**Kick-off: solar panel cleaning robot**

Solar farms in dry regions lose output to dust and have little water to wash it off. Their operators want a robot that spans a row of modules, drives along it and cleans it dry, at night and unattended. We sell to them directly and expect to build 300 a year.

**The row**
- One module high, in portrait: modules 2,384 mm long, frames 35 mm deep with a 12 mm lip over the glass. Fixed tilt of 10°.
- Gaps of 20 mm between modules, steps of up to 15 mm.
- The outer frame edges are clear to 100 mm below the glass, and for 50 mm inward under the frame.
- A parking dock continues the frame edges at one end. It is a separate job and will take its fittings from this design.

**Targets**
- No more than 60 mm of glass left unswept at either edge; at least 15 m/min.
- Four hours on a charge. There is no mains at the rows, so each day must bring enough energy for one pass out and back on a 400 m row.
- At most 50 kg, 3,100 mm long and 450 mm above the glass. Two people lift it on or off anywhere along the row; each lifting point bears 400 N.
- It rides out 30 m/s of wind in the dock. Caught out on the row, it must not be lifted or tipped off.
- It never drives off the end of a row. An emergency stop cuts all motion. One person can roll a dead robot home.
- Whatever wears on the glass is changed on site in 15 minutes with hand tools.
- Outdoors, -10 to 50 °C; electrical units to IP65.

**Cost**
Parts and assembly under €4,500 each, with no more than €40,000 of tooling in all.

**Design reasoning**

**Sweeping nearly all of 2.36 m of glass**

The first choice is between a short head that shuttles across the row and one brush across all of it. A head 300 mm wide at 15 m/min would need 50 strokes a minute of 2.36 m, or 118 m/min, with a cable following it. One full-length brush needs only a turning shaft, so I take that.

The height limit sets its diameter. At 170 mm the handles end 377 mm above the glass. A 250 mm brush would wear longer, but would lift everything above it by 80 mm, to 457 mm. Ten bought nylon sleeves slide on a 40 x 40 x 2 aluminium tube, whose square section drives them without keys. Sleeves and tube weigh 4.1 kg and sag 1.4 mm between bearings 2,370 mm apart (5WL³/384EI). That is small against bristles set up to 20 mm into the glass plane.

The brush motor sits in line, outside the module's edge. Inboard, its 184 mm would be lost from the sweep. The length limit allows an overhang, so one end gets a deep box with the controller above that motor, and the other a shallow cover. The wheels run on the module's edges, and the end tufts fan out to just short of their caps. This leaves 38 mm of glass unswept at each edge.

The brush motor gives 2.3 N m at 300 rpm. I estimate 0.7 N m of drag, to be tested. At each end the bearing's carrier slides 20 mm on a thumbscrew, so brush depth can follow wear.

**Driving two ends that are 2.3 m apart**

One motor with a cross shaft could not straighten a robot that has caught on a step. Four motors would cost twice what two do. I use one 50 W gearmotor at each end, with a toothed belt round both axles. Each gives 5 N m, or 125 N at an 80 mm wheel, and 80 rpm makes 20 m/min.

On a 15 mm step the wheel meets the corner at 51° from vertical. With the other axle pushing, the tyres need a friction of tan(51°/2) = 0.48. At 115 N a wheel that takes 4.4 N m per end, and the 39 N that travel takes on the flat adds about 0.8. The highest step thus draws on the motors' 7 N m peak, most of all at the heavier box end.

Each 15 mm axle runs in two bearings 29.5 mm apart. With half the weight, 230 N, on one wheel, the inner bearing sees 230 x 57/29.5 = 444 N, which a 6802 carries.

Flanged wheels would rub on every misaligned frame. Upright rollers past the edges steer better, and slots set them for 4 to 20 mm of play. They are loaded most with one end held while the other pulls: 125 x 2,338/328 = 891 N on a roller, or 1,247 N at motor peak. The 10° tilt adds 40 N to a lower one. Placed at the axles, 200 mm apart, they would see 1,460 N. I size for 900 N.

That thrust must reach the beam without bending thin plate. A milled 6061 post at each corner takes it from the roller's block to two bolts in the rail's end. The lower bolt sees about 900 x 278/43 = 5.8 kN, and 8.3 kN at motor peak with the tilt. An M6 of class A4-80 bears 12 kN. I estimate 160 MPa in the post, or 230 at that peak. 6061-T6 may yield from 240, so the post must be tested at 1,290 N.

**Staying on the row**

A 30 m/s wind puts 551 Pa on about 0.83 m², or 460 N. Locked wheels with a friction of 0.5 hold only 230 N, so brakes alone won't park it. In the dock an actuator swings a welded stainless frame into a fork at the box end, and a motor-driven bolt drops into a slot at the far end. Both have self-locking screws and hold without power.

Against lift, four hooks reach 24 mm under the frames, or 14 to 34 with the rollers' play. They go 63 mm below the glass, 81 as they swing, which keeps to the clear 50 and 100 mm. They swing out by hand, so the robot lifts straight off anywhere. The gap above each toe is 15 mm. A hook leaves the lower frame with its wheel still 13 mm short of the corner, so a 15 mm step takes 15 - (40 - √(40² - 13²)) = 12.8 mm of it.

Four ultrasonic sensors look at the glass 58 mm ahead of the wheels. A stop takes 44 mm: 15 for the spot to leave the edge, 10 for the sensor's delay and 19 of braking.

**Beam, covers and what 300 a year allows**

Two 6063 channels, 50 mm high, carry the beam, with six folded cross members between them. The extrusion costs one cheap die and brings its own screw ports. A single box tube would be stiffer in twist, but would leave no room for the battery, charger and cables that lie between the rails.

Moulds for covers of this size would eat the tooling budget. The white body is therefore laser-cut and folded 5052, welded and powder coated, which asks for straight bends and weld seams that can be dressed. Only the two rounded end caps are thermoformed in ASA, with draft and a routed rim. Chassis plates are laser-cut 6061 with bearing seats milled in one set-up. Wheel and roller hubs are turned, and their TPU tyres moulded on.

**Power and cables**

A 25.6 V, 15 Ah lithium iron phosphate pack lies between the rails at the far end, to balance the box. It is 114 mm high, and its strap ends 10 mm below the raised cover. A pack of 10 Ah would be 38 mm lower and 1.2 kg lighter, but would last only 3.8 hours even when new. A 35 W panel on the deck charges it. The controller board sits in a sealed case that is wired and shut on the bench. Fourteen leads plug into its rear wall, coded by kind, so that no swap can feed the motors or bridge the stop button. Those for the far end run in clips above the brush's hood. No cable crosses a joint that turns endlessly.

**Assembly and service**

Drive units are built complete, then bolted to the rail ends. Box frame, lock, deck and cables follow, then the covers. The brush goes in last: with four bolts drawn it drops off its stubs. A hatch gives reach to the main fuse and a socket for a mains charger. A wing screw under each end lifts that end's brake.

**Check against the brief**

- Unswept glass: met with a new brush, 38 mm centred and 48 mm at the widest roller play, against 60. Worn by 20 mm, the flared tufts reach 12 mm less, which makes 60, so the wear at which the brush is changed has to be set by test.
- Speed: met, 20 m/min against 15.
- Steps: to be tested. Friction on dusty frames is the doubt, and the hooks have only 2 mm to spare. Into a 20 mm gap a wheel dips 40 - √(40² - 10²) = 1.3 mm, and the sensors' 30 mm spot bridges it; both are to be tried.
- Four hours: to be tested on a cold pack. On a new one, nine tenths of 384 Wh at an estimated 60 W is 5.8 h; aged to 80%, it still gives 4.6 h. Whether it still lasts when both aged and at -10 °C, with the clamps named below held open, must be tested.
- Daily pass: missed on days that stay below freezing, otherwise to be tested. 800 m takes 40 minutes and 40 Wh; two hours of full sun give 70 Wh, less 7 for the parked robot. The panel needs wiping, and the pack must not be charged below freezing. Its protection board bars that. A day without a thaw then brings no charge, so its 40 + 7 = 47 Wh must come from what the pack has stored. The brief wants it from the day itself, so a heater for the pack has to be worked out.
- Mass: 47 kg by estimate, about 0.8 of it cables, to be weighed.
- Size: met, 2,800 mm over the far hooks when they are swung out, and 377 mm above the glass, against 3,100 and 450.
- Lifting: a handle sees 88 MPa under 400 N at mid-span; its mounts are to be load-tested.
- Wind in the dock: to be tested with the dock.
- Wind on the row: missed until it has the switches and clamps named here. I estimate 230 N on each windward hook and will try each with 300 N. The hooks don't stop it sliding along the row, so it must be called home before a storm, and they hold only if someone has swung them shut. A switch on each hook must bar driving until it is shut. A spring-closed clamp on the frames at each end, with a hand release that stays open, must hold half of the 460 N; one alone would put 460 x 1,169/328 = 1,640 N on a guide roller. The places of switches and clamps, and the clamps' grip on dusty frames, have to be worked out.
- Row end: missed until the row has end stops. On paper 14 mm are left, which depends on the braking and must be tested. Fixed stops at both edges of the row's free end must catch it if that fails; with only one, the other end would run on. The guide rollers reach 109 mm ahead of the wheels, so stops that catch them must stand 95 to 109 mm past the last frame. How they are fixed there has to be worked out.
- Emergency stop: to be tested. The button opens two relays in series, which cut all three motors and both locks; releasing it starts nothing. The wheels are braked, but the brush has no brake and runs down by itself. Even with all 4.1 kg at its tips, 0.7 N m of drag would stop it in 4.1 x 0.085² x 31.4/0.7 = 1.3 s. That must be timed, also with the brush off the glass.
- Rolling a dead robot: to be tested. One screw at each end lifts the brake, and the clamp there must be opened too, but one person must also turn both gearheads by pushing.
- Brush change: to be timed. The robot must be lifted off the row and propped up first, for the brush drops out below. Two folding trestles, still to be designed, must come with it, 600 mm high, with tops 450 mm long and 100 mm deep. With the hooks swung out, each end stands on one by its guide rollers, as the robot does on the ground, and a strap over the body holds it. The brush drops between them. The wheels' tyres wear too: with the brush out, each wheel comes off by one screw, also to be timed.
- IP65: to be tested. Motors, locks, switches, sensors, battery and charger are bought to it, but the solar panel has no stated rating and the case is drilled for its sockets. The covers only shed rain and are open below. The temperature range is to be tested.
- Cost: not costed. Parts and assembly have to be priced against €4,500, and the die and all moulds against €40,000. Folded sheet, one extrusion, two travel motors and bought brush sleeves serve it.

**Open points**

- Not yet in the model that follows: hook switches, clamps, end stops, pack heater and trestles. What stays on the robot adds to the 47 kg, so switches, clamps and heater may weigh 3 kg together. The case has no free socket, so switches and clamps must share leads with the sensors and motors beside them.
- All of them hold up its release.

design.py (build123d, millimetres) builds the pieces and their assembly, and ends with product, the parts list, where each made piece names the folder of its shop programs. Its other words: bodies: what moves as one, the first standing still; joins: how the copies of a body hold; joints: a tree, each at 0 in the pose drawn; stops: copies that meet at the end of a range; loops: pins that close a linkage; couples: gears, screws, belts and cables; cables: drawn only; order: each copy with the way it comes from, and how far; show: about six seconds of the product at work; yearly: how many are made in a year; spec: the ratings, loads, sizes and flows of such a product; drives: what moves each axis. Part 1 of 4:

FILE: design.py
"""Row-spanning dry cleaning robot for solar arrays. X is the way it travels, Y runs along the beam, Z is normal to the glass."""

import functools
import math

from build123d import *


# ---- Module and guide rollers
MODULE, FRAME = 2384, 35  # a standard module in portrait, and the depth of its frame
GLASS_Z = 25  # off the array the robot stands on its guide rollers; the glass would lie here
GUIDE_PLAY, ROLLER_SHIFT = 6, 4  # each end is set to the row in slots, for 4 to 20 of play in all
ROLLER_D, ROLLER_H, ROLLER_X = 90, 74, 164
ROLLER_Y = MODULE / 2 + GUIDE_PLAY + ROLLER_D / 2
ROLLER_HUB_D, ROLLER_CUP_D, ROLLER_WEB, SPINDLE_D, COLLAR_SEAT_D = 80, 74, (6, 30), 20, 17
ROLLER_DRAINS, ROLLER_DRAIN_D, ROLLER_DRAIN_R = 8, 16, 27
COLLAR_Z, COLLAR_H = 76, 24
CHASSIS_Z = COLLAR_Z + COLLAR_H
COLLAR_ROW, COLLAR_PITCH = 32, 22
RECESS_D, RECESS_DEPTH, RECESS_ANGLE = 16, 26, 30
COLLAR_STEP_X, COLLAR_STEP_H = 33, 8  # the underside of an inner collar is cut back on both sides
COLLAR_POCKET_D, COLLAR_POCKET_DEPTH, COLLAR_POCKET_R, COLLAR_POCKET_ANGLES = 18, 15, 28, (80, 125)  # drilled from below for lightness
SPANNER_X, SPANNER_D, SPANNER_DEPTH = 26, 4, 6  # two holes for a pin spanner
SHAFT_D, SHAFT_FIT, SHOULDER_D, SPACER_H, END_WASHER_T = 15, 14.99, 17.5, 2.75, 3
TYRE_GROOVE = (24, 28)  # keys a tyre to its hub
AXLE_BEARING, ROLLER_BEARING, BRUSH_BEARING = (24, 5, 17.9), (32, 9, 20.4), (35, 14, 21)  # 6802, 6002, 2202: outside, width, inner ring
ROLLER_SEAT = (8, 8 + 2 * ROLLER_BEARING[1])  # two bearings on one shoulder
CIRCLIP_GROOVE = (ROLLER_SEAT[1], ROLLER_SEAT[1] + 1.3, 33.7)  # DIN 472 32: from, to, diameter
LEAD_IN, GRIP, SLIP = 0.4, 0.02, 0.02  # a bearing's seat is N7, so much under its ring, or H7, so much over it
KEY_W, KEY_L, KEY_DEPTH, KEYWAY_DEPTH = 5, 16, 3, 2.3  # DIN 6885
END_TAP, END_DRILL = 16, 20  # the threads in the shaft ends

# ---- Drive units. In both ends v runs outward from the inboard face of the inner plate.
END_Y = 1194
PLATE_T, PLATE_GAP, PLATE_X, PLATE_TOP, PLATE_BOTTOM, PLATE_FOOT_X = 6, 22, 171, 363, 42, 117
OUTER_V = PLATE_T + PLATE_GAP
BACK_V = OUTER_V + PLATE_T
ROLLER_V, OUTER_ROLLER_V = ROLLER_Y - END_Y, 261
WHEEL_D, WHEEL_W, WHEEL_X, WHEEL_V = 80, 42, 100, -4
WHEEL_Z = GLASS_Z + WHEEL_D / 2
WHEEL_HUB_D, HUB_CAP_D, HUB_CAP_FACE_D, HUB_CAP_T = 70, 66, 50, 3
WHEEL_CUP_D, WHEEL_WEB, HUB_CAP_SPIGOT = 62, (21, 40), 2.2
WHEEL_KEY_V = WHEEL_V - sum(WHEEL_WEB) / 2
TEETH, BELT_PITCH, BELT_LENGTH, BELT_W, PULLEY_D, PULLEY_W = 24, 5, 790, 15, 37.05, 19  # HTD 5M
PULLEY_V = AXLE_BEARING[1] + SPACER_H + PULLEY_W / 2
AXLE_END_V = 2 * PULLEY_V  # the outer bearing slides home on its spacer, 0.5 short of its shoulder, so neither is preloaded
MOTOR_Z = WHEEL_Z + round(math.sqrt(((BELT_LENGTH - TEETH * BELT_PITCH) / 2 - WHEEL_X) ** 2 - WHEEL_X**2), 1)
MOTOR_FLANGE, MOTOR_PCD, MOTOR_PILOT, MOTOR_SHAFT, TENSION = 60, 70, 50, 14, 2  # PLF60 square-flange gearhead
TRAVEL_MOTOR_L, BRUSH_MOTOR_L, BRAKE_D, BRAKE_L = 106, 125, 44, 24
RELEASE_V, RELEASE_R, RELEASE_L, RELEASE_HOLE = -TRAVEL_MOTOR_L - BRAKE_L / 2, 11, 40, 14  # a wing screw under each brake lifts it, so that a dead robot can be rolled
RELEASE_SEAT, RELEASE_SLEEVE_D = BRAKE_D / 2 - 1, 10  # in service the screw is tight on a sleeve; without the sleeve it runs home and lifts the brake
MOTOR_HOLES = [(a * MOTOR_PCD / math.sqrt(8), b * MOTOR_PCD / math.sqrt(8)) for a in (-1, 1) for b in (-1, 1)]
BLOCK_X, BLOCK_L, BLOCK_H = 148, 44, 36
BLOCK_BOLTS, BLOCK_DOWELS, DOWEL_D = [(153, 109), (153, 127)], [(132, 109), (132, 127)], 5
DOWEL_SLOT = 6  # a plate takes the lower dowel in a hole and the upper in a slot, so their pitch may scatter
PLATE_WINDOW, WINDOW_R, BEARING_PLATE_X = (45, 132, 246, 324), 6, (68, 163)
KEY_NOTCH = (135, 144, 200)  # from x, between two heights: with the sensor's bracket off, a ratchet reaches both collar bolts from the brush's side
PLATE_ARCH = (72, 80, 45)  # between the wheels the inner plate clears the edge of a step of 20: half width at its top and at its foot, and its height
GUARD_X, GUARD_T, GUARD_TOP, GUARD_FLOOR_V = 90, 1.5, 112, 10  # its floor stays outside the module's edge wherever the rollers are set
GUARD_V = BACK_V + GUARD_T
POST_X, POST_BACK_V, POST_FRONT_V, POST_SEATS, POST_Z = (147, 169), 49, 28, (32, 17), (101, 293)  # the seats are those of the lower and the upper rail bolt
POST_TAPS, POST_TAP, POST_DRILL = [(153, 178), (153, 198)], 13, 15  # for the cheeks
# The edge sensors look square at the glass, in the wheels' tracks and 58 ahead of them. Their spot, 30 across, bridges a 20 mm gap between modules.
# From full speed the robot stands 44 after a sensor has passed the last edge: 15 until the spot is off, 10 in the sensor's 30 ms, 19 of braking.
SENSOR_X, SENSOR_V, SENSOR_Z = 158, -25, 118  # the middle of the transducer
SENSOR_SHELF, BRACKET_T, BRACKET_W, BRACKET_HOLES = 16, 3, 26, [(-7, 90), (7, 90)]  # from the transducer

# ---- Storm hooks
# Each hook swings under the module's frame, 24 deep, and a plunger locks it there or swung out; swung out, all four are clear of the module and the robot lifts straight off.
HOOK_PIVOT, HOOK_SWING, HOOK_T, HOOK_HUB_R, HOOK_NECK_R = (30, 20), 130, 6, 18, 10.5  # places are (v, z)
HOOK_GAP, HOOK_FRONT_V, HOOK_TIP_V, HOOK_HEEL_V, HOOK_TOE = 15, 10, -26, 28, (8, 14)  # the toe's depth at its tip and at its heel
HOOK_TOE_Z = GLASS_Z - FRAME - HOOK_GAP
PIVOT_D, PIVOT_L, PIVOT_THREAD, STOP_PIN_R, STOP_PLAY = 8, 8, 9, 13.5, 0.1  # DIN 923 M6
PLUNGER_R, PLUNGER_D, PLUNGER_HOLE, PLUNGER_STROKE, PLUNGER_THREAD, PLUNGER_L = 12, 6, 6.1, 6, 12, 19
MOUNT_X, MOUNT_W, MOUNT_T, MOUNT_TOP, MOUNT_FOOT = 83, 20, 8, 93, (11, 52, 10, 30)  # the hook's bracket
MOUNT_V, HOOK_X = GUARD_V + MOUNT_T, MOUNT_X + MOUNT_W / 2 + HOOK_T / 2
MOUNT_RELIEF = (16, 2.5)  # width and depth of the room for the axle's washer
GUARD_SCREWS = [(MOUNT_X, 52), (MOUNT_X, 84)]

# ---- Brush
BRUSH_D, BRUSH_Z = 170, 90
BRUSH_LIFT, SLEEVES, SLEEVE_L, SLEEVE_CORE_D = 20, 10, 224, 64
FLARE = 22  # the last tufts fan out as far as the hub caps allow
TUFT_RINGS, TUFTS, TUFT_L, TUFT_SLANT = 14, 28, 13, 3  # each tuft is drawn as one body
CORE, CORE_WALL, CORE_V, CORE_BOLT_V, CORE_PIN_D = 40, 2, -25, (-48, -33), 4
CORE_L = 2 * (END_Y + CORE_V)
END_DISC_D, END_DISC_T, SLEEVE_PAD_T, SLEEVE_PAD_FITTED = 76, 2, 10, 7.5
SLEEVE_V = SLEEVES * SLEEVE_L / 2 - END_Y
CORE_PIN_V = SLEEVE_V + SLEEVE_PAD_FITTED + END_DISC_T + CORE_PIN_D / 2
PLUG_L, CORE_OPEN_L, CORE_OPEN_DEPTH, STUB_END_V, STUB_KEY_V = 31, 32, 2.5, 20.5, 11
STUB_GROOVE_D, STUB_GROOVE_W, STUB_CLIP_T = 13.4, 1.1, 1  # DIN 471 14
CARRIER_T, CARRIER_X, CARRIER_R, CARRIER_TOP, CARRIER_SEAT = 18, 44, 31, 88, 16  # heights from the brush axis
CARRIER_WINDOW = (16, 38, 74)
GUIDE_X, GUIDE_Z, GUIDE_D = 32, (146, 168), 10
ADJUSTER_Z, ADJUSTER_H, ADJUSTER_L, ADJUSTER_BORE, ADJUSTER_SCREW_X = 202, 12, 64, 8.2, 24
THUMB_D, THUMB_H, HEIGHT_SCREW_L, HEIGHT_THREAD, HEIGHT_LOCK_L = 36, 10, 53, 37, 16
TICK_PITCH, TICK_L, TICK_W = 2, (5, 8), 0.3  # the scale beside each carrier
BELL_D, BELL_BORE, BELL_L, BELL_FLANGE_D, BELL_FLANGE_T, BELL_PCD = 54, 37, 59, 82, 10, 46
BELL_HOLES = [(a * BELL_PCD / math.sqrt(8), b * BELL_PCD / math.sqrt(8)) for a in (-1, 1) for b in (-1, 1)]
COUPLING_D, COUPLING_HUB, COUPLING_GAP, COUPLING_V = 35, 18, 11, 21

# ---- Beam
BODY_X, SKIN_T = 172.5, 1.2  # BODY_X: inside the white skin
SKIN_BOTTOM, BEVEL_Z, DECK_X, DECK_Z, RISER_Z = 239, 299, 152, 311, 372
SKIN_X = BODY_X + SKIN_T
RAIL_Z, RAIL_H, RAIL_W, RAIL_T = 266, 50, 30, 2
RAIL_BOTTOM = RAIL_Z - RAIL_H / 2
PORT_X, PORT_Z, PORT_TAP, RAIL_NUT_X = 163, 18.5, 22, 149.5
STATIONS = (-1138, -650, -220, 365, 830)
HATCH_X, HATCH_Y, HATCH_W, HATCH_L, HATCH_T = -35, 570, 220, 200, 1.5
HATCH_SCREWS = [(a * (HATCH_W / 2 - 10), b * (HATCH_L / 2 - 10)) for a in (-1, 1) for b in (-1, 1)]
MEMBER_Y, MEMBER_W, MEMBER_T, CHARGER_X = (*STATIONS, HATCH_Y), 42, 1.5, (-85, 15)
MEMBER_Z = RAIL_BOTTOM - MEMBER_T
SERVICE_Y, SERVICE_H, SERVICE_HOLES = (24, 62), 39, [(-40, 43), (-10, 43)]  # the shelf for the main fuse and the charge socket, from the charger
HOOD_T, HOOD_Y = 0.8, (-1158, 852)
BATTERY, BATTERY_PLAY, PAD_T, PAD_FITTED = (180, 165, 114), 0.75, 6, 4
TRAY_Y, TRAY_PITCH, STRAP_X, TRAY_WINDOW = 962, 120, 106, (62, 54)
TRAY_W = BATTERY[1] + 2 * (BATTERY_PLAY + MEMBER_T)  # the pack lies between the tray's lips
BATTERY_Z = RAIL_BOTTOM + PAD_FITTED
RAIL_HOLES = sorted([*MEMBER_Y, TRAY_Y - TRAY_PITCH / 2, TRAY_Y + TRAY_PITCH / 2])
NEAR_RAMP, FAR_RAMP = (-1082, -1114, -1148, 20), (775, 860, 1072, 40)  # foot, crest, end, crest radius
RAMP_FOOT_Z = 295
FAR_SKIRT = [(FAR_RAMP[2], 203), (972, 214), (910, SKIN_BOTTOM)]
PANEL_Y, PANEL_L, PANEL_W, PANEL_T, PANEL_TRAY_T, PANEL_LIP_Z = 71, 634, 300, 2, 1, 290
TAPE_T, TAPE_W = 1, 25
JUNCTION_Y, JUNCTION = 240, 50  # from the middle of the panel
BAND_L, BAND_T, BAND_X, BAND_TOP, BAND_BOTTOM, BAND_R = 105, 1.5, 174, 368, 102, 13.5
BAND_HOLES, FAR_BAND_HOLES, SMALL_HOLE = [(85, 340)], [(13, 120), (28, 134)], 3
CLIP_X, CLIP_Y = 112, STATIONS[1:]

# ---- Near box and far cover
LAP_PLAY = 1  # all round the hood, where it laps under the band
BOX_X, BOX_TOP, BOX_BOTTOM, BOX_T, BOX_V, SEAM_V, SEAM_GAP = BAND_X - BAND_T - LAP_PLAY, BAND_TOP - BAND_T - LAP_PLAY, 127, 1.5, 55, 194, 0.5
CAP_T, CAP_R, CAP_EDGE_R, CAP_BOTTOM, CAP_LIP_Z, CAP_LIP_X = 2, 28, 4, 104, 93, 105
CAP_DRAFT, CAP_SWELL = 1, 0.15  # the formed wall comes out thicker near its rim
NEAR_CAP_V, NEAR_CAP_X, NEAR_CAP_TOP, NEAR_SHOULDER = 293, 172.5, 376, (120, 365)
FAR_CAP_V, FAR_CAP_X, FAR_CAP_TOP, FAR_CAP_R = (FAR_RAMP[2] + BAND_L - END_Y + SEAM_GAP, 58), 175, 370, 15
NEAR_POCKET, FAR_POCKET = (88, 204, 252), (96, 40)
GRIP_X, GRIP_V, GRIP_Z = 60, 286, 342  # room for the fingers under the handles
HANDLE_D, HANDLE_X, HANDLE_R, HANDLE_H, HANDLE_HOLE, HANDLE_CLEAR = 12, 75, 18, 41, 9, 13
NEAR_HANDLE_Z, FAR_HANDLE_Z = 364, 346  # the cross screws
CAP_SCREW = (64, 119)
CAP_SLEEVE_D, CAP_HOLE, CAP_FLANGE_D, CAP_FLANGE_T = 7, 7.5, 11, 0.8  # the screws in the end faces bear on flanged sleeves, not on the plastic
BOX_SCREWS, CAP_SIDE_SCREWS = [(181, 338), (181, 142)], [(207, 338), (207, 142)]
BOX_SMALL_SCREWS, CAP_SMALL_SCREWS, SMALL_CLEAR = [(166, 152), (187, 162)], [(218, 119), (208, 219)], 3.8
BOX_TOP_SCREW, FAR_CAP_SIDE_HOLE = (152, 148), (17, 338)
STOP_AT, SWITCH_AT, MODEM_AT, SWITCH_HOLE = (45, 115), (-55, 115), (55, 24), 22.3  # standard 22 mm panel switches
CHEEK_X, CHEEK_T, CHEEK_TOP, CHEEK_END_V, SHELF_X = 169, 3, 354, 258, 121
CHEEK_BOLT, CHEEK_TOP_BOLTS, CHEEK_FRONT_V = (150, 322), [(150, 216), (150, 246)], POST_BACK_V + 2 * CHEEK_T
SHELF_BOLTS = [(ROLLER_X - COLLAR_ROW, OUTER_ROLLER_V - k * COLLAR_PITCH) for k in (0, 1)]
SHELF_TOP = CHASSIS_Z + CHEEK_T
FLOOR_Z, FLOOR_T, FLOOR_V, FLOOR_SCREWS = 235, 2, (66, 256), [(84, 222), (236, 222)]  # the electronics deck
CASE, CASE_V, CASE_WALL, LID_H = (200, 140, 46), 185, 3, 12
CASE_Z = FLOOR_Z + 5
CASE_EARS = [(a * (CASE[0] / 2 + 8), b * 45) for a in (-1, 1) for b in (-1, 1)]
LID_SCREWS = [(a * (CASE[0] / 2 - 7), b * (CASE[1] / 2 - 7)) for a in (-1, 1) for b in (-1, 1)]
SOCKET_PITCH, SOCKET_Z, SOCKET_HOLE, SOCKET_IN, SOCKET_OUT, PLUG_OUT = 24, (14, 35.5), 16.2, 10, 12, 38  # M12 connectors, IEC 61076-2-101 and -111
BOARD, BOARD_Z, HEADER_Y, HEADER_H = (176, 84, 1.6), 11, 34, 10
BOARD_HOLES = [(-82, -22), (-82, 22), (82, -22), (82, 30), (2, -25), (-20, 25)]  # uneven, so that the board fits one way
# Each lead: the column and the row of its socket in the case's rear wall, and the place of its header along the board's rear (-1) or front (1) edge
LEADS = {"far motor": (-3, 1, -33, -1), "near motor": (-2, 1, -11, -1), "brush motor": (0, 0, -11, 1), "main switch": (0, 1, -55, 1), "battery": (2, 1, -55, -1),
         "far front sensor": (-3, 0, -77, -1), "near front sensor": (-2, 0, 33, -1), "dock sensor": (-1, 0, 69, 1), "modem": (-1, 1, 11, -1), "lock": (1, 0, 35, 1),
         "stop button": (1, 1, 55, 1), "near rear sensor": (2, 0, 55, -1), "far rear sensor": (3, 0, 77, -1), "dock bolt": (3, 1, 11, 1)}
# Each kind of lead has a coding of its own, so no plug fits a socket where it could feed the motors or bridge the stop button
CODINGS = {
    "Power": ("L-coded, 4 poles, 16 A", ["battery"]), "Switch": ("K-coded, 5 poles, 16 A", ["main switch"]), "Motor": ("T-coded, 4 poles, 12 A", ["far motor", "near motor", "brush motor"]),
    "Stop": ("D-coded, 4 poles, 4 A", ["stop button"]), "Lock": ("B-coded, 5 poles, 4 A", ["lock"]), "Bolt": ("A-coded, 8 poles, 2 A", ["dock bolt"]),
    "Signal": ("A-coded, 5 poles, 4 A", ["far front sensor", "near front sensor", "near rear sensor", "far rear sensor", "dock sensor", "modem"]),
}
FAR_TRAY_Z, FAR_TRAY_X, FAR_TRAY_T, FAR_CAP_SCREW, FAR_CAP_FOOT = 334, 104, 2, (64, 318), (100, 119)

# ---- Parking lock
# The dock belongs to the array. It has rails as deep as the modules' frames and in line with them, a buffer, a steel target under the near dock sensor, an open fork that takes
# the lock's arms between its prongs, and a steel plate with a 13 mm slot along the beam for the dock bolt. Fork and slot hold the two ends along the row; the storm hooks hold them down.
# Each end creeps on until its own dock sensor finds the edge of target or plate, which squares the robot within 2; the bolt's point finds the slot from 5 either way.
# The row's other end has a pair of targets too, at which the robot turns back; the edge sensors stop it if it misses them.
LOCK_V, LOCK_Z, HANGER_X, LOCK_SHAFT_D, LOCK_DISC_D, LOCK_BUSH_D = 136, 42, 113, 16, 56, 16
LOCK_SHAFT_X = HANGER_X - 0.5
STAY_T, STAY_V, STAY_SCREWS = 2, (CHEEK_FRONT_V, 118), [(72, 32), (100, 32)]
STAY_SLOT_W, STAY_SLOT_V = 10, 92  # room for a hook that is swung out
HANGER_HOLE, ARM_HOLE = (72, 44), (100, -18)
STAY_TOP = LOCK_Z + STAY_T / 2
ARM_X, ARM_T, LOCK_BAR, LOCK_BAR_D = 38, 6, (115, -22), 12
LOCK_RANGE = (-50, 30)
LEVER, EYE_W, ACTUATOR_L, PIN_D = 38, 16, 175, 6
FORK_W, PIN_PLAY = EYE_W + 1, 0.5
ACTUATOR_X = ARM_X + ARM_T + FORK_W / 2
ACTUATOR_V, ACTUATOR_Z = LOCK_V + LEVER, LOCK_Z + ACTUATOR_L
LUG_T, LUG_SCREWS = 2, [(15, -9), (15, 9)]
TAB_X, TAB_W, TAB_T, TAB_BOTTOM, TAB_FACE_V, TAB_SCREW_V = 63.5, 33, 2, 40, NEAR_CAP_V + 0.5, (264, 278)
TAB_FOOT = 18
SKID_V, SKID_Z, SKID_BOTTOM, SKID_T = 276, 28, 9, 3
UPPER_POST_Z, EAR_HOLE = 78, (283, 44)
DOCK_SENSOR_AT, FAR_DOCK_SENSOR_AT, DOCK_SENSOR_Z = (-58, 100), (45, 78), 3  # targets and plate lie 4 below the guide rollers, which pass over them
DOCK_BRACKET_W, DOCK_BRACKET_SCREWS = 28, [(FAR_DOCK_SENSOR_AT[0], z) for z in (62, 84)]
BOLT_D, BOLT_V, BOLT_TIP_Z, BOLT_RANGE, BOLT_CASE, BOLT_LEAD_V = 12, 64, 4, (-10, 30), (30, 40, 16, 100), 46  # the dock bolt; its case: width, depth, from, to
BOLT_SCREWS, BOLT_POINT = [(23, 56), (23, 92)], (3, 12)  # the point: across its tip, and long

# ---- Fasteners: head diameter and height, clearance holes, holes for clinch nuts and standoffs
CAP_HEAD = {3: (5.5, 3), 4: (7, 4), 5: (8.5, 5), 6: (10, 6)}
BUTTON_HEAD = {3: (5.7, 1.65), 4: (7.6, 2.2), 5: (9.5, 2.75), 6: (10.5, 3.3)}
CLEAR = {3: 3.4, 4: 4.5, 5: 5.5, 6: 6.6}
SNUG = 6.2  # where an M6 screw also locates
WASHER_T = 1.6  # ISO 7089 M6
SENSOR_HOLE = 18.5  # for M18 x 1 sensors
CLINCH = {4: (5.4, 7.9), 5: (6.4, 8.7)}
STANDOFF = {3: 4.2, 4: 7.1, 5: 7.1}

ADD, CUT, KEEP = Mode.ADD, Mode.SUBTRACT, Mode.INTERSECT
ON_FACE = (Align.CENTER, Align.CENTER, Align.MIN)
SIDES = (1, -1)


# ================================================================ Sketches and features
def corner(before, at, after, radius):
    """Start, middle and end of the arc that rounds a corner."""
    back, ahead = (before - at).normalized(), (after - at).normalized()
    half = math.radians(back.get_angle(ahead)) / 2
    reach = radius / math.tan(half)
    return at + back * reach, at + (back + ahead).normalized() * (radius / math.sin(half) - radius), at + ahead * reach


def outline(corners):
    """A closed sketch through corners (a, b), or (a, b, radius) where they are rounded."""
    if sum(p[0] * q[1] - q[0] * p[1] for p, q in zip(corners, [*corners[1:], corners[0]])) < 0:
        corners = corners[::-1]
    points = [Vector(*p[:2]) for p in corners]
    turns = [corner(points[k - 1], p, points[(k + 1) % len(points)], c[2]) if len(c) > 2 else (p,) for k, (p, c) in enumerate(zip(points, corners))]
    with BuildSketch() as sketch:
        with BuildLine():
            for turn, following in zip(turns, [*turns[1:], turns[0]]):
                if len(turn) == 3:
                    ThreePointArc(*turn)
                if (following[0] - turn[-1]).length > 1e-6:
                    Line(turn[-1], following[0])
        make_face()
    return sketch.sketch


def mirrored(half):
    """Corners or places for a > 0, with their mirror images."""
    return [*half, *[(-p[0], *p[1:]) for p in reversed(half)]]


def window(a0, a1, b0, b1, radius=0):
    return outline([(a, b, radius) if radius else (a, b) for a, b in ((a0, b0), (a1, b0), (a1, b1), (a0, b1))])


def circles(places, d):
    with BuildSketch() as sketch:
        with Locations(*places):
            Circle(d / 2)
    return sketch.sketch


def slots(places, length, width, angle=90):
    with BuildSketch() as sketch:
        with Locations(*places):
            SlotOverall(length, width, rotation=angle)
    return sketch.sketch


def hexagon(flats, angle=0):
    with BuildSketch() as sketch:
        RegularPolygon(flats / 2, 6, major_radius=False, rotation=angle)
    return sketch.sketch


def bent(path, t, radius):
    """The section of a bent sheet: one face runs along path, the metal lies to its left. A third number is that bend's own inside radius."""
    points = [Vector(*p[:2]) for p in path]
    ways = [(b - a).normalized() for a, b in zip(points, points[1:])]
    face, back = [], []
    for k, p in enumerate(points):
        into, out = ways[max(k - 1, 0)], ways[min(k, len(ways) - 1)]
        q = p + Vector(-into.Y - out.Y, into.X + out.X) * (t / (1 + into.dot(out)))
        inside = path[k][2] if len(path[k]) > 2 else radius
        radii = ((), ()) if k in (0, len(ways)) else ((inside + t,), (inside,)) if into.cross(out).Z > 0 else ((inside,), (inside + t,))
        face.append((p.X, p.Y, *radii[0]))
        back.append((q.X, q.Y, *radii[1]))
    return outline(face + back[::-1])


def along_x(sketch, x0, x1, mode=ADD):
    """Extrudes a sketch in (y, z)."""
    extrude(Plane.YZ.offset(x0) * sketch, x1 - x0, dir=(1, 0, 0), mode=mode)


def along_y(sketch, y0, y1, mode=ADD):
    """Extrudes a sketch in (x, z)."""
    extrude(Plane.XZ.offset(-y0) * sketch, y1 - y0, dir=(0, 1, 0), mode=mode)


def along_z(sketch, z0, z1, mode=ADD):
    """Extrudes a sketch in (x, y)."""
    extrude(Plane.XY.offset(z0) * sketch, z1 - z0, dir=(0, 0, 1), mode=mode)


def turned(profile, mode=ADD, at=Location()):
    """Revolves corners (diameter, z) about Z."""
    revolve(at * (Plane.XZ * outline([(p[0] / 2, *p[1:]) for p in profile])), Axis.Z.located(at), mode=mode)


def steps(*rounds, edge=0.0):
    """The profile of a row of rounds (diameter, from, to), with a chamfer at both ends."""
    profile = [p for d, a, b in rounds for p in ((d, a), (d, b))]
    if edge:
        (d0, z0), (d1, z1) = profile[0], profile[-1]
        profile = [(d0 - 2 * edge, z0), (d0, z0 + abs(edge)), *profile[1:-1], (d1, z1 - abs(edge)), (d1 - 2 * edge, z1)]
    return profile


def lead_in(profile, *corners, size=0.5):
    """The profile with a chamfer at each of these corners."""
    def toward(a, b):
        return a[0] + math.copysign(2 * size, b[0] - a[0]) * (b[0] != a[0]), a[1] + math.copysign(size, b[1] - a[1]) * (b[1] != a[1])

    return [q for k, p in enumerate(profile) for q in ([toward(p, profile[k - 1]), toward(p, profile[k + 1])] if p in corners else [p])]


def solid(profile):
    return [(0, profile[0][1]), *profile, (0, profile[-1][1])]


def place(point, axis=(0, 0, 1), x=None):
    """The location whose origin lies at point and whose Z points along axis."""
    return Location(Plane(point, x or ((0, 1, 0) if abs(axis[0]) > 0.9 else (1, 0, 0)), axis))


def tapped(at, d, pitch, thread, drilled):
    """A blind tapped hole that runs in from at, against its Z: the thread, and the tap drill beyond it."""
    core = d - pitch
    turned([(0, 0), (d, 0), (d, -thread), (core, -thread), (core, -drilled), (0, -drilled - 0.3 * core)], CUT, at)


def seat(at, d, depth, fit=-GRIP):
    """A bearing's seat with its lead-in; it runs in from at, against its Z."""
    turned(solid([(d + fit, -depth), (d + fit, -LEAD_IN), (d + fit + 2 * LEAD_IN, 0)]), CUT, at)


def keyway(d, z):
    along_x(slots([(0, z)], KEY_L, KEY_W), d / 2 - KEY_DEPTH, d, CUT)


def keyed_bore(d, z0, z1):
    along_z(circles([(0, 0)], d), z0, z1, CUT)
    along_z(window(0, d / 2 + KEYWAY_DEPTH, -KEY_W / 2, KEY_W / 2), z0, z1, CUT)


PX, NX, PY, NY, UP, DOWN = (1, 0, 0), (-1, 0, 0), (0, 1, 0), (0, -1, 0), (0, 0, 1), (0, 0, -1)


# ================================================================ Beam
RAIL_PORTS = [(PORT_X - BODY_X, s * PORT_Z) for s in SIDES]


def rail_section():
    """A channel with two screw ports, about the middle of its outer face."""
    port, top, boss = PORT_X - BODY_X, RAIL_H / 2, 4.5
    half = [(0, top, 1), (-RAIL_W, top, 0.5), (-RAIL_W, top - RAIL_T, 0.5), (port - boss, top - RAIL_T, 1), (port - boss, PORT_Z - boss, boss),
            (port + boss, PORT_Z - boss, boss), (port + boss, top - RAIL_T, 1), (-RAIL_T, top - RAIL_T, 1)]
    with BuildSketch() as section:
        add(outline([*half, *[(x, -z, r) for x, z, r in reversed(half)]]))
        add(circles(RAIL_PORTS, 5), mode=CUT)
    return section.sketch


def make_rail():
    with BuildPart() as rail:
        along_y(rail_section(), -END_Y, END_Y)
        for s in SIDES:
            along_y(circles(RAIL_PORTS, 6), s * END_Y, s * (END_Y - PORT_TAP), CUT)
        along_x(circles([(y, 0) for y in STATIONS], CLINCH[5][0]), -RAIL_T, 0, CUT)
        along_z(circles([(RAIL_NUT_X - BODY_X, y) for y in RAIL_HOLES], CLINCH[5][0]), -RAIL_H, RAIL_H, CUT)
    return rail.part


def cross_channel(width, tab_holes):
    """A shallow channel between the rails, with a flat tab under each."""
    half, lip, reach = width / 2, 7.5, BODY_X - RAIL_W - 2
    along_x(bent([(-half, lip), (-half, 0), (half, 0), (half, lip)], MEMBER_T, MEMBER_T), -reach, reach)
    along_z(window(-BODY_X + 2, BODY_X - 2, -half + 5, half - 5, 3), 0, MEMBER_T)
    along_z(circles(mirrored([(RAIL_NUT_X, y) for y in tab_holes]), CLEAR[6]), 0, MEMBER_T, CUT)


def make_cross_member():
    with BuildPart() as member:
        cross_channel(MEMBER_W, [0])
        along_z(circles([(x, 0) for x in CHARGER_X], STANDOFF[4]), 0, MEMBER_T, CUT)
    return member.part


def make_battery_tray():
    with BuildPart() as tray:
        cross_channel(TRAY_W, [-TRAY_PITCH / 2, TRAY_PITCH / 2])
        for s in SIDES:  # the lips are raised beside the pack
            along_y(outline(mirrored([(80, 5), (80, 16.5, 3)])), s * TRAY_W / 2, s * (TRAY_W / 2 - MEMBER_T))
        along_z(circles(mirrored([(STRAP_X, 0)]), CLINCH[5][0]), 0, MEMBER_T, CUT)
        along_z(window(*[s * half for half in TRAY_WINDOW for s in SIDES], 10), 0, MEMBER_T, CUT)
    return tray.part


def make_battery_strap():
    side, top = BATTERY[0] / 2 + BATTERY_PLAY, PAD_FITTED + BATTERY[2]
    with BuildPart() as strap:
        along_y(bent(mirrored([(STRAP_X + 10, 0), (side, 0), (side, top)])[::-1], MEMBER_T, MEMBER_T), -25, 25)
        along_z(circles(mirrored([(STRAP_X, 0)]), CLEAR[6]), 0, MEMBER_T, CUT)
    return strap.part


def make_battery_pad():  # drawn free; the strap squeezes it by a third
    x, y, width = BATTERY[0] / 2 - 4, BATTERY[1] / 2 - 4, 20
    with BuildPart() as pad:
        along_z(window(-x, x, -y, y, 5), 0, PAD_T)
        along_z(window(width - x, x - width, width - y, y - width, 5), 0, PAD_T, CUT)
    return pad.part


CHARGER, CHARGER_PITCH = (84, 34, 26), CHARGER_X[1] - CHARGER_X[0]


def charger_foot(t):
    along_z(window(-CHARGER_PITCH / 2 - 7, CHARGER_PITCH / 2 + 7, -CHARGER[1] / 2, CHARGER[1] / 2, 4), 0, t)
    along_z(circles(mirrored([(CHARGER_PITCH / 2, 0)]), CLEAR[4]), 0, t, CUT)


def make_service_bracket():
    """Lies under the charger and holds the main fuse and the charge socket up to the hatch."""
    t, (y0, y1), half = MEMBER_T, SERVICE_Y, 13
    with BuildPart() as bracket:
        charger_foot(t)
        along_x(bent([(CHARGER[1] / 2, 0), (y0, 0), (y0, SERVICE_H), (y1, SERVICE_H)], t, t), SERVICE_HOLES[0][0] - half, SERVICE_HOLES[1][0] + half)
        along_z(circles(SERVICE_HOLES, SOCKET_HOLE), SERVICE_H, SERVICE_H + t, CUT)
    return bracket.part


def make_brush_hood():
    with BuildPart() as hood:
        along_z(window(-BODY_X + 1, BODY_X - 1, *HOOD_Y, 3), 0, HOOD_T)
        along_z(circles(mirrored([(RAIL_NUT_X, y) for y in MEMBER_Y]), CLEAR[6]), 0, HOOD_T, CUT)
        along_z(circles([(0, -END_Y - RELEASE_V)], RELEASE_HOLE), 0, HOOD_T, CUT)
    return hood.part


def deck_path(bottom, *deck_radius):
    """The outer face of the beam's sides, bevels and deck, from right to left."""
    return mirrored([(SKIN_X, bottom), (SKIN_X, BEVEL_Z), (DECK_X, DECK_Z, *deck_radius)])


def make_beam_cover():
    """Deck and sides in one sheet; at both ends the sides run on past the bends as the cheeks of the risers."""
    relief, cheeks = 2, []
    for foot, crest, end, radius in (NEAR_RAMP, FAR_RAMP):
        start = foot + math.copysign(relief, foot)
        cheeks.append([(foot, RAMP_FOOT_Z - 1), (start, RAMP_FOOT_Z - 1), (start, DECK_Z + relief * (RISER_Z - DECK_Z) / abs(crest - foot)), (crest, RISER_Z, radius + SKIN_T), (end, RISER_Z, 2 + SKIN_T)])
    side = [*cheeks[0], (NEAR_RAMP[2], SKIN_BOTTOM), *FAR_SKIRT[::-1], *cheeks[1][::-1]]
    with BuildPart() as cover:
        along_y(bent(deck_path(SKIN_BOTTOM, 10), SKIN_T, 2), NEAR_RAMP[0], FAR_RAMP[0])
        for s in SIDES:
            along_x(outline(side), s * BODY_X, s * SKIN_X)
        along_x(slots([(y, RAIL_Z) for y in STATIONS], 8.5, CLEAR[5], 0), -SKIN_X, SKIN_X, CUT)
        along_z(window(HATCH_X - HATCH_W / 2 + 22, HATCH_X + HATCH_W / 2 - 22, HATCH_Y - HATCH_L / 2 + 20, HATCH_Y + HATCH_L / 2 - 20, 20), DECK_Z - SKIN_T, DECK_Z, CUT)
        along_z(circles([(HATCH_X + x, HATCH_Y + y) for x, y in HATCH_SCREWS], CLINCH[4][0]), DECK_Z - SKIN_T, DECK_Z, CUT)
        along_z(circles([(0, PANEL_Y + JUNCTION_Y)], JUNCTION + 10), DECK_Z - SKIN_T, DECK_Z, CUT)
    return cover.part


def ramp(foot, crest, end, radius):
    """The top of a riser, with its foot at the origin; it lies between the cheeks."""
    run, length = abs(crest - foot), abs(end - foot)
    with BuildPart() as sheet:
        along_x(bent([(length, RISER_Z - 20), (length, RISER_Z), (run, RISER_Z, radius), (0, DECK_Z), (0, RAMP_FOOT_Z)], SKIN_T, 2), -BODY_X, BODY_X)
    return sheet.part


def make_near_ramp():
    with BuildPart() as sheet:
        add(ramp(*NEAR_RAMP))
        along_y(window(-BRAKE_D / 2 - 6, BRAKE_D / 2 + 6, MOTOR_Z, MOTOR_Z + TENSION + BRAKE_D / 2 + 2, 3), -SKIN_T, SKIN_T, CUT)  # room for the motor's brake
    return sheet.part


def make_far_ramp():
    return ramp(*FAR_RAMP)


def band(lower_edge, holes):
    """A hoop over the end of the beam; its legs end in these corners (y, z)."""
    knee = BOX_BOTTOM + 10
    with BuildPart() as hoop:
        along_y(bent(mirrored([(BAND_X, knee), (BAND_X, BAND_TOP)]), BAND_T, BAND_R), 0, BAND_L)
        for s in SIDES:
            along_x(outline([(0, knee), *lower_edge, (BAND_L, knee)]), s * BAND_X, s * (BAND_X - BAND_T))
        along_x(circles(holes, SMALL_HOLE), -BAND_X, BAND_X, CUT)
    return hoop.part


def make_band():
    """At the near end each leg runs on in a point under the box's hood."""
    tip, under_hood = BAND_L + 37, BOX_BOTTOM - 1
    return band([(0, BAND_BOTTOM + 22), (28, BAND_BOTTOM), (BAND_L - 12, BAND_BOTTOM), (tip, under_hood - 4), (tip, under_hood), (BAND_L, under_hood)], BAND_HOLES)


def make_far_band():
    step = BAND_BOTTOM + 18
    return band([(0, step), (18, BAND_BOTTOM, 8), (38, BAND_BOTTOM, 8), (56, step, 8), (BAND_L, step)], FAR_BAND_HOLES)


TAPE_X, TAPE_Y = PANEL_W / 2 - 1, PANEL_L / 2 - 3


def panel_openings(z0, z1, margin=0):
    """Tape and tray are frames with a bar across the middle."""
    width = TAPE_W + margin
    for s in SIDES:
        along_z(window(width - TAPE_X, TAPE_X - width, s * (width - TAPE_W / 2), s * (TAPE_Y - width), 10), z0, z1, CUT)


def make_panel_tray():
    with BuildPart() as tray:
        along_y(bent(deck_path(PANEL_LIP_Z)[::-1], PANEL_TRAY_T, 2 + SKIN_T), -PANEL_L / 2, PANEL_L / 2)
        panel_openings(DECK_Z, DECK_Z + PANEL_TRAY_T, margin=1)
    return tray.part


def make_panel_tape():  # foam tape, which lets the panel and its tray grow apart in the sun
    with BuildPart() as tape:
        along_z(window(-TAPE_X, TAPE_X, -TAPE_Y, TAPE_Y, 3), 0, TAPE_T)
        panel_openings(0, TAPE_T)
    return tape.part


def make_hatch_window():
    with BuildPart() as pane:
        along_z(window(-HATCH_W / 2, HATCH_W / 2, -HATCH_L / 2, HATCH_L / 2, 8), 0, HATCH_T)
        along_z(circles(HATCH_SCREWS, CLEAR[5]), 0, HATCH_T, CUT)
    return pane.part


def make_hatch_frame():
    with BuildPart() as frame:
        along_z(window(-HATCH_W / 2, HATCH_W / 2, -HATCH_L / 2, HATCH_L / 2, 8), 0, HATCH_T)
        along_z(window(-HATCH_W / 2 + 24, HATCH_W / 2 - 24, -HATCH_L / 2 + 22, HATCH_L / 2 - 22, 40), 0, HATCH_T, CUT)
        along_z(circles(HATCH_SCREWS, CLEAR[4]), 0, HATCH_T, CUT)
    return frame.part


# ================================================================ Drive units
AXLES = mirrored([(WHEEL_X, WHEEL_Z)])
GUIDES = mirrored([(GUIDE_X, z) for z in GUIDE_Z])
PORTS = mirrored([(PORT_X, RAIL_Z + s * PORT_Z) for s in SIDES])
SEAT_OPENING = 22  # the shoulder touches the outer ring only
PLATE_FOOT = [(PLATE_FOOT_X, PLATE_BOTTOM, 17), (PLATE_FOOT_X, CHASSIS_Z + 1, 2)]
ADJUSTER_SCREWS, HEIGHT_LOCK = mirrored([(ADJUSTER_SCREW_X, ADJUSTER_Z + ADJUSTER_H / 2)]), (0, ADJUSTER_Z + ADJUSTER_H / 2)
BRACKET_TAPS = mirrored([(SENSOR_X + x, SENSOR_Z + z) for x, z in BRACKET_HOLES])
INNER_TAPS = {6: [*GUIDES, *mirrored([CHEEK_BOLT])], 5: BRACKET_TAPS}
INNER_M6 = [*PORTS, *mirrored(BLOCK_BOLTS)]
INNER_M5 = [*ADJUSTER_SCREWS, *mirrored([(HANDLE_X, FAR_HANDLE_Z)])]
# The brush's height is read at the carrier's top edge; every fifth tick is longer
TICKS = [(s * (CARRIER_X + 2), s * (CARRIER_X + 2 + TICK_L[k % 5 == 0]), BRUSH_Z + CARRIER_TOP + k * TICK_PITCH) for s in SIDES for k in range(BRUSH_LIFT // TICK_PITCH + 1)]


def bell_way(top):
    """Room for the brush's bell housing to rise."""
    return slots([(0, (BRUSH_Z + top) / 2)], BELL_D + 4 + top - BRUSH_Z, BELL_D + 4)


def finger_notch():
    return window(-GRIP_X, GRIP_X, GRIP_Z, PLATE_TOP + 20, 10)


def make_inner_plate():
    (x0, x1, z0, z1), (notch_x, low, high) = PLATE_WINDOW, KEY_NOTCH
    notch = [(PLATE_X, low, 2), (notch_x, low, WINDOW_R), (notch_x, high, WINDOW_R), (PLATE_X, high, 2)]
    arch = [(PLATE_ARCH[0], PLATE_ARCH[2], 10), (PLATE_ARCH[1], PLATE_BOTTOM, 10)]
    with BuildPart() as plate:
        along_y(outline(mirrored([*arch, *PLATE_FOOT, (PLATE_X, CHASSIS_Z + 1, 3), *notch, (PLATE_X, PLATE_TOP - 17, 5), (PLATE_X - 20, PLATE_TOP, 5)])), 0, PLATE_T)
        along_y(bell_way(BRUSH_Z + BRUSH_LIFT), 0, PLATE_T, CUT)
        along_y(finger_notch(), 0, PLATE_T, CUT)
        along_y(circles(AXLES, SEAT_OPENING), 0, PLATE_T, CUT)
        along_y(circles(mirrored(BLOCK_DOWELS[:1]), DOWEL_D), 0, PLATE_T, CUT)
        along_y(slots(mirrored(BLOCK_DOWELS[1:]), DOWEL_SLOT, DOWEL_D), 0, PLATE_T, CUT)
        for s in SIDES:
            along_y(window(s * x0, s * x1, z0, z1, WINDOW_R), 0, PLATE_T, CUT)
        along_y(window(-THUMB_D / 2, THUMB_D / 2, ADJUSTER_Z + ADJUSTER_H - 1, ADJUSTER_Z + ADJUSTER_H + THUMB_H + 3, 3), 0, PLATE_T, CUT)
        along_y(slots([(0, MOTOR_Z)], MOTOR_PILOT + 0.4 + 2 * TENSION, MOTOR_PILOT + 0.4), 0, PLATE_T, CUT)
        along_y(slots([(x, MOTOR_Z + z) for x, z in MOTOR_HOLES], 6 + 2 * TENSION, 6), 0, PLATE_T, CUT)
        for x, z in AXLES:
            seat(place((x, 0, z), NY), *AXLE_BEARING[:2])
        for d, places in INNER_TAPS.items():
            along_y(circles(places, d), 0, PLATE_T, CUT)
        along_y(circles(INNER_M6, CLEAR[6]), 0, PLATE_T, CUT)
        along_y(circles(INNER_M5, CLEAR[5]), 0, PLATE_T, CUT)
        with BuildSketch(Plane.XZ):
            for start, end, z in TICKS:
                add(window(start, end, z - TICK_W / 2, z + TICK_W / 2))
        extrude(amount=-TICK_W, mode=CUT)
    return plate.part


def make_right_bearing_plate():
    """Carries an axle's outer bearing; with both plates off, the belt passes over the axles and the brush motor."""
    (x0, x1), top = BEARING_PLATE_X, CHASSIS_Z + BLOCK_H
    with BuildPart() as plate:
        along_y(outline([(x0, PLATE_BOTTOM, 5), *PLATE_FOOT, (x1, CHASSIS_Z + 1, 3), (x1, top, 3), (x0 + 24, top, 15), (x0, top - 24, 15)]), 0, PLATE_T)
        along_y(circles(AXLES[:1], SEAT_OPENING), 0, PLATE_T, CUT)
        seat(place((WHEEL_X, PLATE_T, WHEEL_Z), PY), *AXLE_BEARING[:2], SLIP)
        along_y(circles(BLOCK_DOWELS[:1], DOWEL_D), 0, PLATE_T, CUT)
        along_y(slots(BLOCK_DOWELS[1:], DOWEL_SLOT, DOWEL_D), 0, PLATE_T, CUT)
        along_y(circles(BLOCK_BOLTS, CLEAR[6]), 0, PLATE_T, CUT)
        along_y(circles(GUARD_SCREWS, 6), 0, PLATE_T, CUT)
        along_y(circles([FAR_CAP_FOOT], STANDOFF[5]), 0, PLATE_T, CUT)
    return plate.part


def make_left_bearing_plate():
    with BuildPart() as plate:
        mirror(make_right_bearing_plate(), Plane.YZ)
    return plate.part


BLOCK_TAPS = [(x - BLOCK_X, z - CHASSIS_Z) for x, z in BLOCK_BOLTS]
BLOCK_PINS = [(x - BLOCK_X, z - CHASSIS_Z) for x, z in BLOCK_DOWELS]
BLOCK_HOLES = [(ROLLER_X - k * COLLAR_PITCH - BLOCK_X, 0) for k in (0, 1)]


def collar_slots(places):
    return slots(places, CLEAR[6] + 2 * ROLLER_SHIFT, CLEAR[6])


def make_side_block():
    with BuildPart() as block:
        Box(BLOCK_L, PLATE_GAP, BLOCK_H, align=ON_FACE)
        along_y(circles(BLOCK_TAPS, 6), -PLATE_GAP, PLATE_GAP, CUT)
        along_y(circles(BLOCK_PINS, DOWEL_D - GRIP), -PLATE_GAP, PLATE_GAP, CUT)
        along_z(collar_slots(BLOCK_HOLES), 0, BLOCK_H, CUT)
    return block.part


POST = [(BACK_V, POST_Z[0], 1), (POST_BACK_V, POST_Z[0], 2), (POST_BACK_V, 215, 20), (POST_SEATS[0], 238, 9), (POST_SEATS[0], 258, 9), (POST_SEATS[1], 276, 9), (POST_SEATS[1], POST_Z[1], 2),
        (PLATE_T, POST_Z[1], 1), (PLATE_T, 234, 2), (POST_FRONT_V, 204, 20), (POST_FRONT_V, 152, 9), (BACK_V, 140, 9)]
RAIL_BOLTS = [(PORT_X, RAIL_Z - PORT_Z), (PORT_X, RAIL_Z + PORT_Z)]


def make_right_end_post():
    """Carries a guide roller's thrust from the side block straight to the rail's two bolts, and arches over the collar bolts to leave room for a key."""
    with BuildPart() as post:
        along_x(outline(POST), *POST_X)
        along_y(circles([*BLOCK_BOLTS, *RAIL_BOLTS], CLEAR[6]), PLATE_T, POST_BACK_V, CUT)
        for x, z in POST_TAPS:
            tapped(place((x, POST_BACK_V, z), PY), 6, 1, POST_TAP, POST_DRILL)
    return post.part


def make_left_end_post():
    with BuildPart() as post:
        mirror(make_right_end_post(), Plane.YZ)
    return post.part


SHOULDER_V = WHEEL_V - WHEEL_WEB[0]
AXLE = steps((SHAFT_FIT, WHEEL_V - WHEEL_WEB[1] + 0.5, SHOULDER_V), (SHOULDER_D, SHOULDER_V, 0), (SHAFT_FIT, 0, AXLE_END_V - 0.5), edge=0.5)


def make_axle():
    with BuildPart() as axle:
        turned(solid(AXLE))
        tapped(place((0, 0, AXLE[0][1]), DOWN), 6, 1, END_TAP, END_DRILL)
        tapped(place((0, 0, AXLE[-1][1])), 6, 1, END_TAP, END_DRILL)
        keyway(SHAFT_D, WHEEL_KEY_V)
        keyway(SHAFT_D, PULLEY_V)
    return axle.part


SPACER, SPACER_BORE = steps((SHOULDER_D, 0, SPACER_H)), steps((SHAFT_D + 0.2, 0, SPACER_H))

def make_axle_spacer():
    with BuildPart() as spacer:
        turned(SPACER + SPACER_BORE[::-1])
    return spacer.part


WHEEL_HUB = steps((WHEEL_HUB_D, 0, WHEEL_W), edge=0.5)
WHEEL_BORE = lead_in(steps((WHEEL_CUP_D, 0, WHEEL_WEB[0]), (SHAFT_D, *WHEEL_WEB), (WHEEL_CUP_D, WHEEL_WEB[1], WHEEL_W), edge=-0.5), (SHAFT_D, WHEEL_WEB[0]), size=0.3)


def tyre_groove(d):
    return steps((d - 2, *TYRE_GROOVE)) + steps((d, *TYRE_GROOVE))[::-1]


def make_wheel_hub():  # its rim is knurled under the tyre
    with BuildPart() as hub:
        turned(WHEEL_HUB + WHEEL_BORE[::-1])
        turned(tyre_groove(WHEEL_HUB_D), CUT)
        keyed_bore(SHAFT_D, *WHEEL_WEB)
    return hub.part


def tyre(bore, d, z0, z1, radius):
    with BuildPart() as tread:
        turned([(bore, z0), (d, z0, radius), (d, z1, radius), (bore, z1)])
        turned(tyre_groove(bore))
    return tread.part


def make_wheel_tyre():
    return tyre(WHEEL_HUB_D, WHEEL_D, 1, WHEEL_W - 1, 2)


HUB_CAP = [*steps((WHEEL_CUP_D - 0.1, -HUB_CAP_SPIGOT, 0), (HUB_CAP_D, 0, HUB_CAP_T), edge=0.8)[:4], (HUB_CAP_D, 0.8), (HUB_CAP_FACE_D, HUB_CAP_T)]
HUB_CAP_BORE = [(CLEAR[6], -HUB_CAP_SPIGOT), (CLEAR[6], HUB_CAP_T - 3.45), (13.5, HUB_CAP_T)]


def make_hub_cap():
    with BuildPart() as cap:
        turned(HUB_CAP + HUB_CAP_BORE[::-1])
    return cap.part


def belt_guard():
    """Shuts the belt's nips from below and between the bearing plates."""
    t, floor = GUARD_T, PLATE_BOTTOM - 1
    along_x(bent([(BACK_V, GUARD_TOP), (BACK_V, floor), (GUARD_FLOOR_V, floor)], t, t), -GUARD_X, GUARD_X)
    along_z(window(-PLATE_FOOT_X, PLATE_FOOT_X, GUARD_FLOOR_V, BACK_V - 2 * t, 4), floor - t, floor)
    along_y(circles(mirrored(GUARD_SCREWS), CLEAR[6]), BACK_V, GUARD_V, CUT)
    along_y(circles(AXLES, AXLE_BEARING[0] + 2), BACK_V, GUARD_V, CUT)


FAR_GUARD_NUTS = [*mirrored(BOLT_SCREWS), *DOCK_BRACKET_SCREWS]


def make_far_belt_guard():
    with BuildPart() as guard:
        belt_guard()
        along_y(circles(FAR_GUARD_NUTS, CLINCH[4][0]), BACK_V, GUARD_V, CUT)
    return guard.part


def make_near_belt_guard():
    with BuildPart() as guard:
        belt_guard()
        along_y(bell_way(GUARD_TOP), BACK_V, GUARD_V, CUT)
    return guard.part


def polar(radius, angle):
    return radius * math.cos(math.radians(angle)), radius * math.sin(math.radians(angle))


def from_pivot(v, z):
    return v - HOOK_PIVOT[0], z - HOOK_PIVOT[1]


INDEX_HOLES = [polar(PLUNGER_R, angle) for angle in (0, -HOOK_SWING)]
STOP_PIN_AT, PLUNGER_AT = ((HOOK_PIVOT[0] + offset, HOOK_PIVOT[1]) for offset in (-STOP_PIN_R, PLUNGER_R))


def make_storm_hook():
    """Drawn shut, about its pivot. The stop pin runs in the notch of its hub."""
    (front, toe), tip, heel = from_pivot(HOOK_FRONT_V, HOOK_TOE_Z), HOOK_TIP_V - HOOK_PIVOT[0], HOOK_HEEL_V - HOOK_PIVOT[0]
    half, middle = HOOK_SWING / 2, 180 - HOOK_SWING / 2
    stop = DOWEL_D / 2 + STOP_PLAY
    with BuildPart() as hook:
        with BuildSketch() as blank:
            Circle(HOOK_HUB_R)
            add(outline([(front, -stop, 1), (front, toe, 3), (tip, toe, 2), (tip, toe - HOOK_TOE[0], 3), (heel, toe - HOOK_TOE[1], 10), (HOOK_NECK_R, -stop)]))
            add(Pos(polar(-stop / math.sin(math.radians(half)), middle)) * outline([(0, 0), *[polar(2 * HOOK_HUB_R, middle + k * half) for k in (-1, 0, 1)]]), mode=CUT)
            Circle(HOOK_NECK_R)
            fillet([v for v in blank.vertices() if v.Y and round(Vector(v).length, 2) in (HOOK_HUB_R, HOOK_NECK_R)], 1.5)
            add(circles([(0, 0)], PIVOT_D), mode=CUT)
            add(circles(INDEX_HOLES, PLUNGER_HOLE), mode=CUT)
        extrude(amount=HOOK_T / 2, both=True)
    return hook.part


MOUNT = [(MOUNT_FOOT[0], MOUNT_FOOT[2], 4), (MOUNT_FOOT[1], MOUNT_FOOT[2], 6), (MOUNT_FOOT[1], MOUNT_FOOT[3] - 1, 6), (MOUNT_V, MOUNT_FOOT[3] + 7, 9), (MOUNT_V, MOUNT_TOP, 2), (GUARD_V, MOUNT_TOP, 1),
         (GUARD_V, MOUNT_FOOT[3], 9), (MOUNT_FOOT[0], MOUNT_FOOT[3], 4)]


def make_hook_bracket():
    """Alike from both sides, so that one piece serves for right and left."""
    half, (width, depth) = MOUNT_W / 2, MOUNT_RELIEF
    with BuildPart() as bracket:
        along_x(outline(MOUNT), -half, half)
        for s in SIDES:
            along_x(window(GUARD_V, MOUNT_V, WHEEL_Z - width / 2, WHEEL_Z + width / 2), s * half, s * (half - depth), CUT)
        along_y(circles([(0, z) for _, z in GUARD_SCREWS], CLEAR[6]), GUARD_V, MOUNT_V, CUT)
        for at, d in ((HOOK_PIVOT, 6), (PLUNGER_AT, PLUNGER_THREAD), (STOP_PIN_AT, DOWEL_D - GRIP)):
            along_x(circles([at], d), -half, half, CUT)
    return bracket.part


def make_sensor_bracket():
    t, half = BRACKET_T, BRACKET_W / 2
    with BuildPart() as bracket:
        along_x(bent([(SENSOR_V - 15, SENSOR_SHELF), (0, SENSOR_SHELF), (0, BRACKET_HOLES[0][1] + 7)], t, t), -half, half)
        along_y(circles(BRACKET_HOLES, CLEAR[5]), -t, 0, CUT)
        along_z(circles([(0, SENSOR_V)], SENSOR_HOLE), SENSOR_SHELF, SENSOR_SHELF + t, CUT)
    return bracket.part


def make_dock_bracket():
    """Holds the far dock sensor beside the dock bolt, as high as the stay holds the near one."""
    t, (x, v), half = STAY_T, FAR_DOCK_SENSOR_AT, DOCK_BRACKET_W / 2
    with BuildPart() as bracket:
        along_x(bent([(GUARD_V, DOCK_BRACKET_SCREWS[1][1] + 8), (GUARD_V, STAY_TOP - t), (v + half, STAY_TOP - t)], t, t), x - half, x + half)
        along_y(circles(DOCK_BRACKET_SCREWS, CLEAR[4]), GUARD_V, GUARD_V + t, CUT)
        along_z(circles([FAR_DOCK_SENSOR_AT], SENSOR_HOLE), STAY_TOP - t, STAY_TOP, CUT)
    return bracket.part


# ================================================================ Guide rollers
ROLLER_HUB = steps((ROLLER_HUB_D, 0, ROLLER_H), edge=0.5)
ROLLER_SEAT_D = ROLLER_BEARING[0] - GRIP
ROLLER_BORE = lead_in(steps((ROLLER_CUP_D, 0, ROLLER_WEB[0]), (28, ROLLER_WEB[0], ROLLER_SEAT[0]), (ROLLER_SEAT_D, ROLLER_SEAT[0], ROLLER_WEB[1]), (ROLLER_CUP_D, ROLLER_WEB[1], ROLLER_H), edge=-0.5),
                      (ROLLER_SEAT_D, ROLLER_WEB[1]))


def make_roller_hub():
    with BuildPart() as hub:
        turned(ROLLER_HUB + ROLLER_BORE[::-1])
        turned(tyre_groove(ROLLER_HUB_D), CUT)
        turned(steps((SHAFT_D, *CIRCLIP_GROOVE[:2])) + steps((CIRCLIP_GROOVE[2], *CIRCLIP_GROOVE[:2]))[::-1], CUT)
        with Locations((0, 0, ROLLER_WEB[1])), PolarLocations(ROLLER_DRAIN_R, ROLLER_DRAINS):
            Hole(ROLLER_DRAIN_D / 2)
    return hub.part


def make_roller_tyre():
    return tyre(ROLLER_HUB_D, ROLLER_D, 0.5, ROLLER_H - 0.5, 3)


GROOVE_D, GROOVE_W, RECESS_Z = COLLAR_SEAT_D - 1, 8, COLLAR_H / 2
SPINDLE = steps((SHAFT_FIT, ROLLER_SEAT[0] + 0.4, ROLLER_SEAT[1]), (SPINDLE_D, ROLLER_SEAT[1], COLLAR_Z), (COLLAR_SEAT_D - 0.01, COLLAR_Z, CHASSIS_Z - 0.5), edge=0.5)
SPINDLE_GROOVE = (COLLAR_Z + RECESS_Z - GROOVE_W / 2, COLLAR_Z + RECESS_Z + GROOVE_W / 2)


def make_spindle():
    with BuildPart() as spindle:
        turned(solid(SPINDLE))
        turned(steps((GROOVE_D, *SPINDLE_GROOVE)) + steps((SPINDLE_D, *SPINDLE_GROOVE))[::-1], CUT)
        tapped(place((0, 0, SPINDLE[0][1]), DOWN), 6, 1, END_TAP, END_DRILL)
    return spindle.part


COLLAR, COLLAR_BORE = steps((ROLLER_D, 0, COLLAR_H), edge=1), steps((COLLAR_SEAT_D, 0, COLLAR_H), edge=-0.5)
COLLAR_TAPS = [(k * COLLAR_PITCH, -COLLAR_ROW) for k in (-1, 0, 1)]
COLLAR_POCKETS = [polar(COLLAR_POCKET_R, angle) for angle in COLLAR_POCKET_ANGLES]
RECESSES = [(s * math.cos(math.radians(RECESS_ANGLE)), s * math.sin(math.radians(RECESS_ANGLE)), 0) for s in SIDES]


def in_recess(way, radius):
    return place((way[0] * radius, way[1] * radius, RECESS_Z), way, UP)
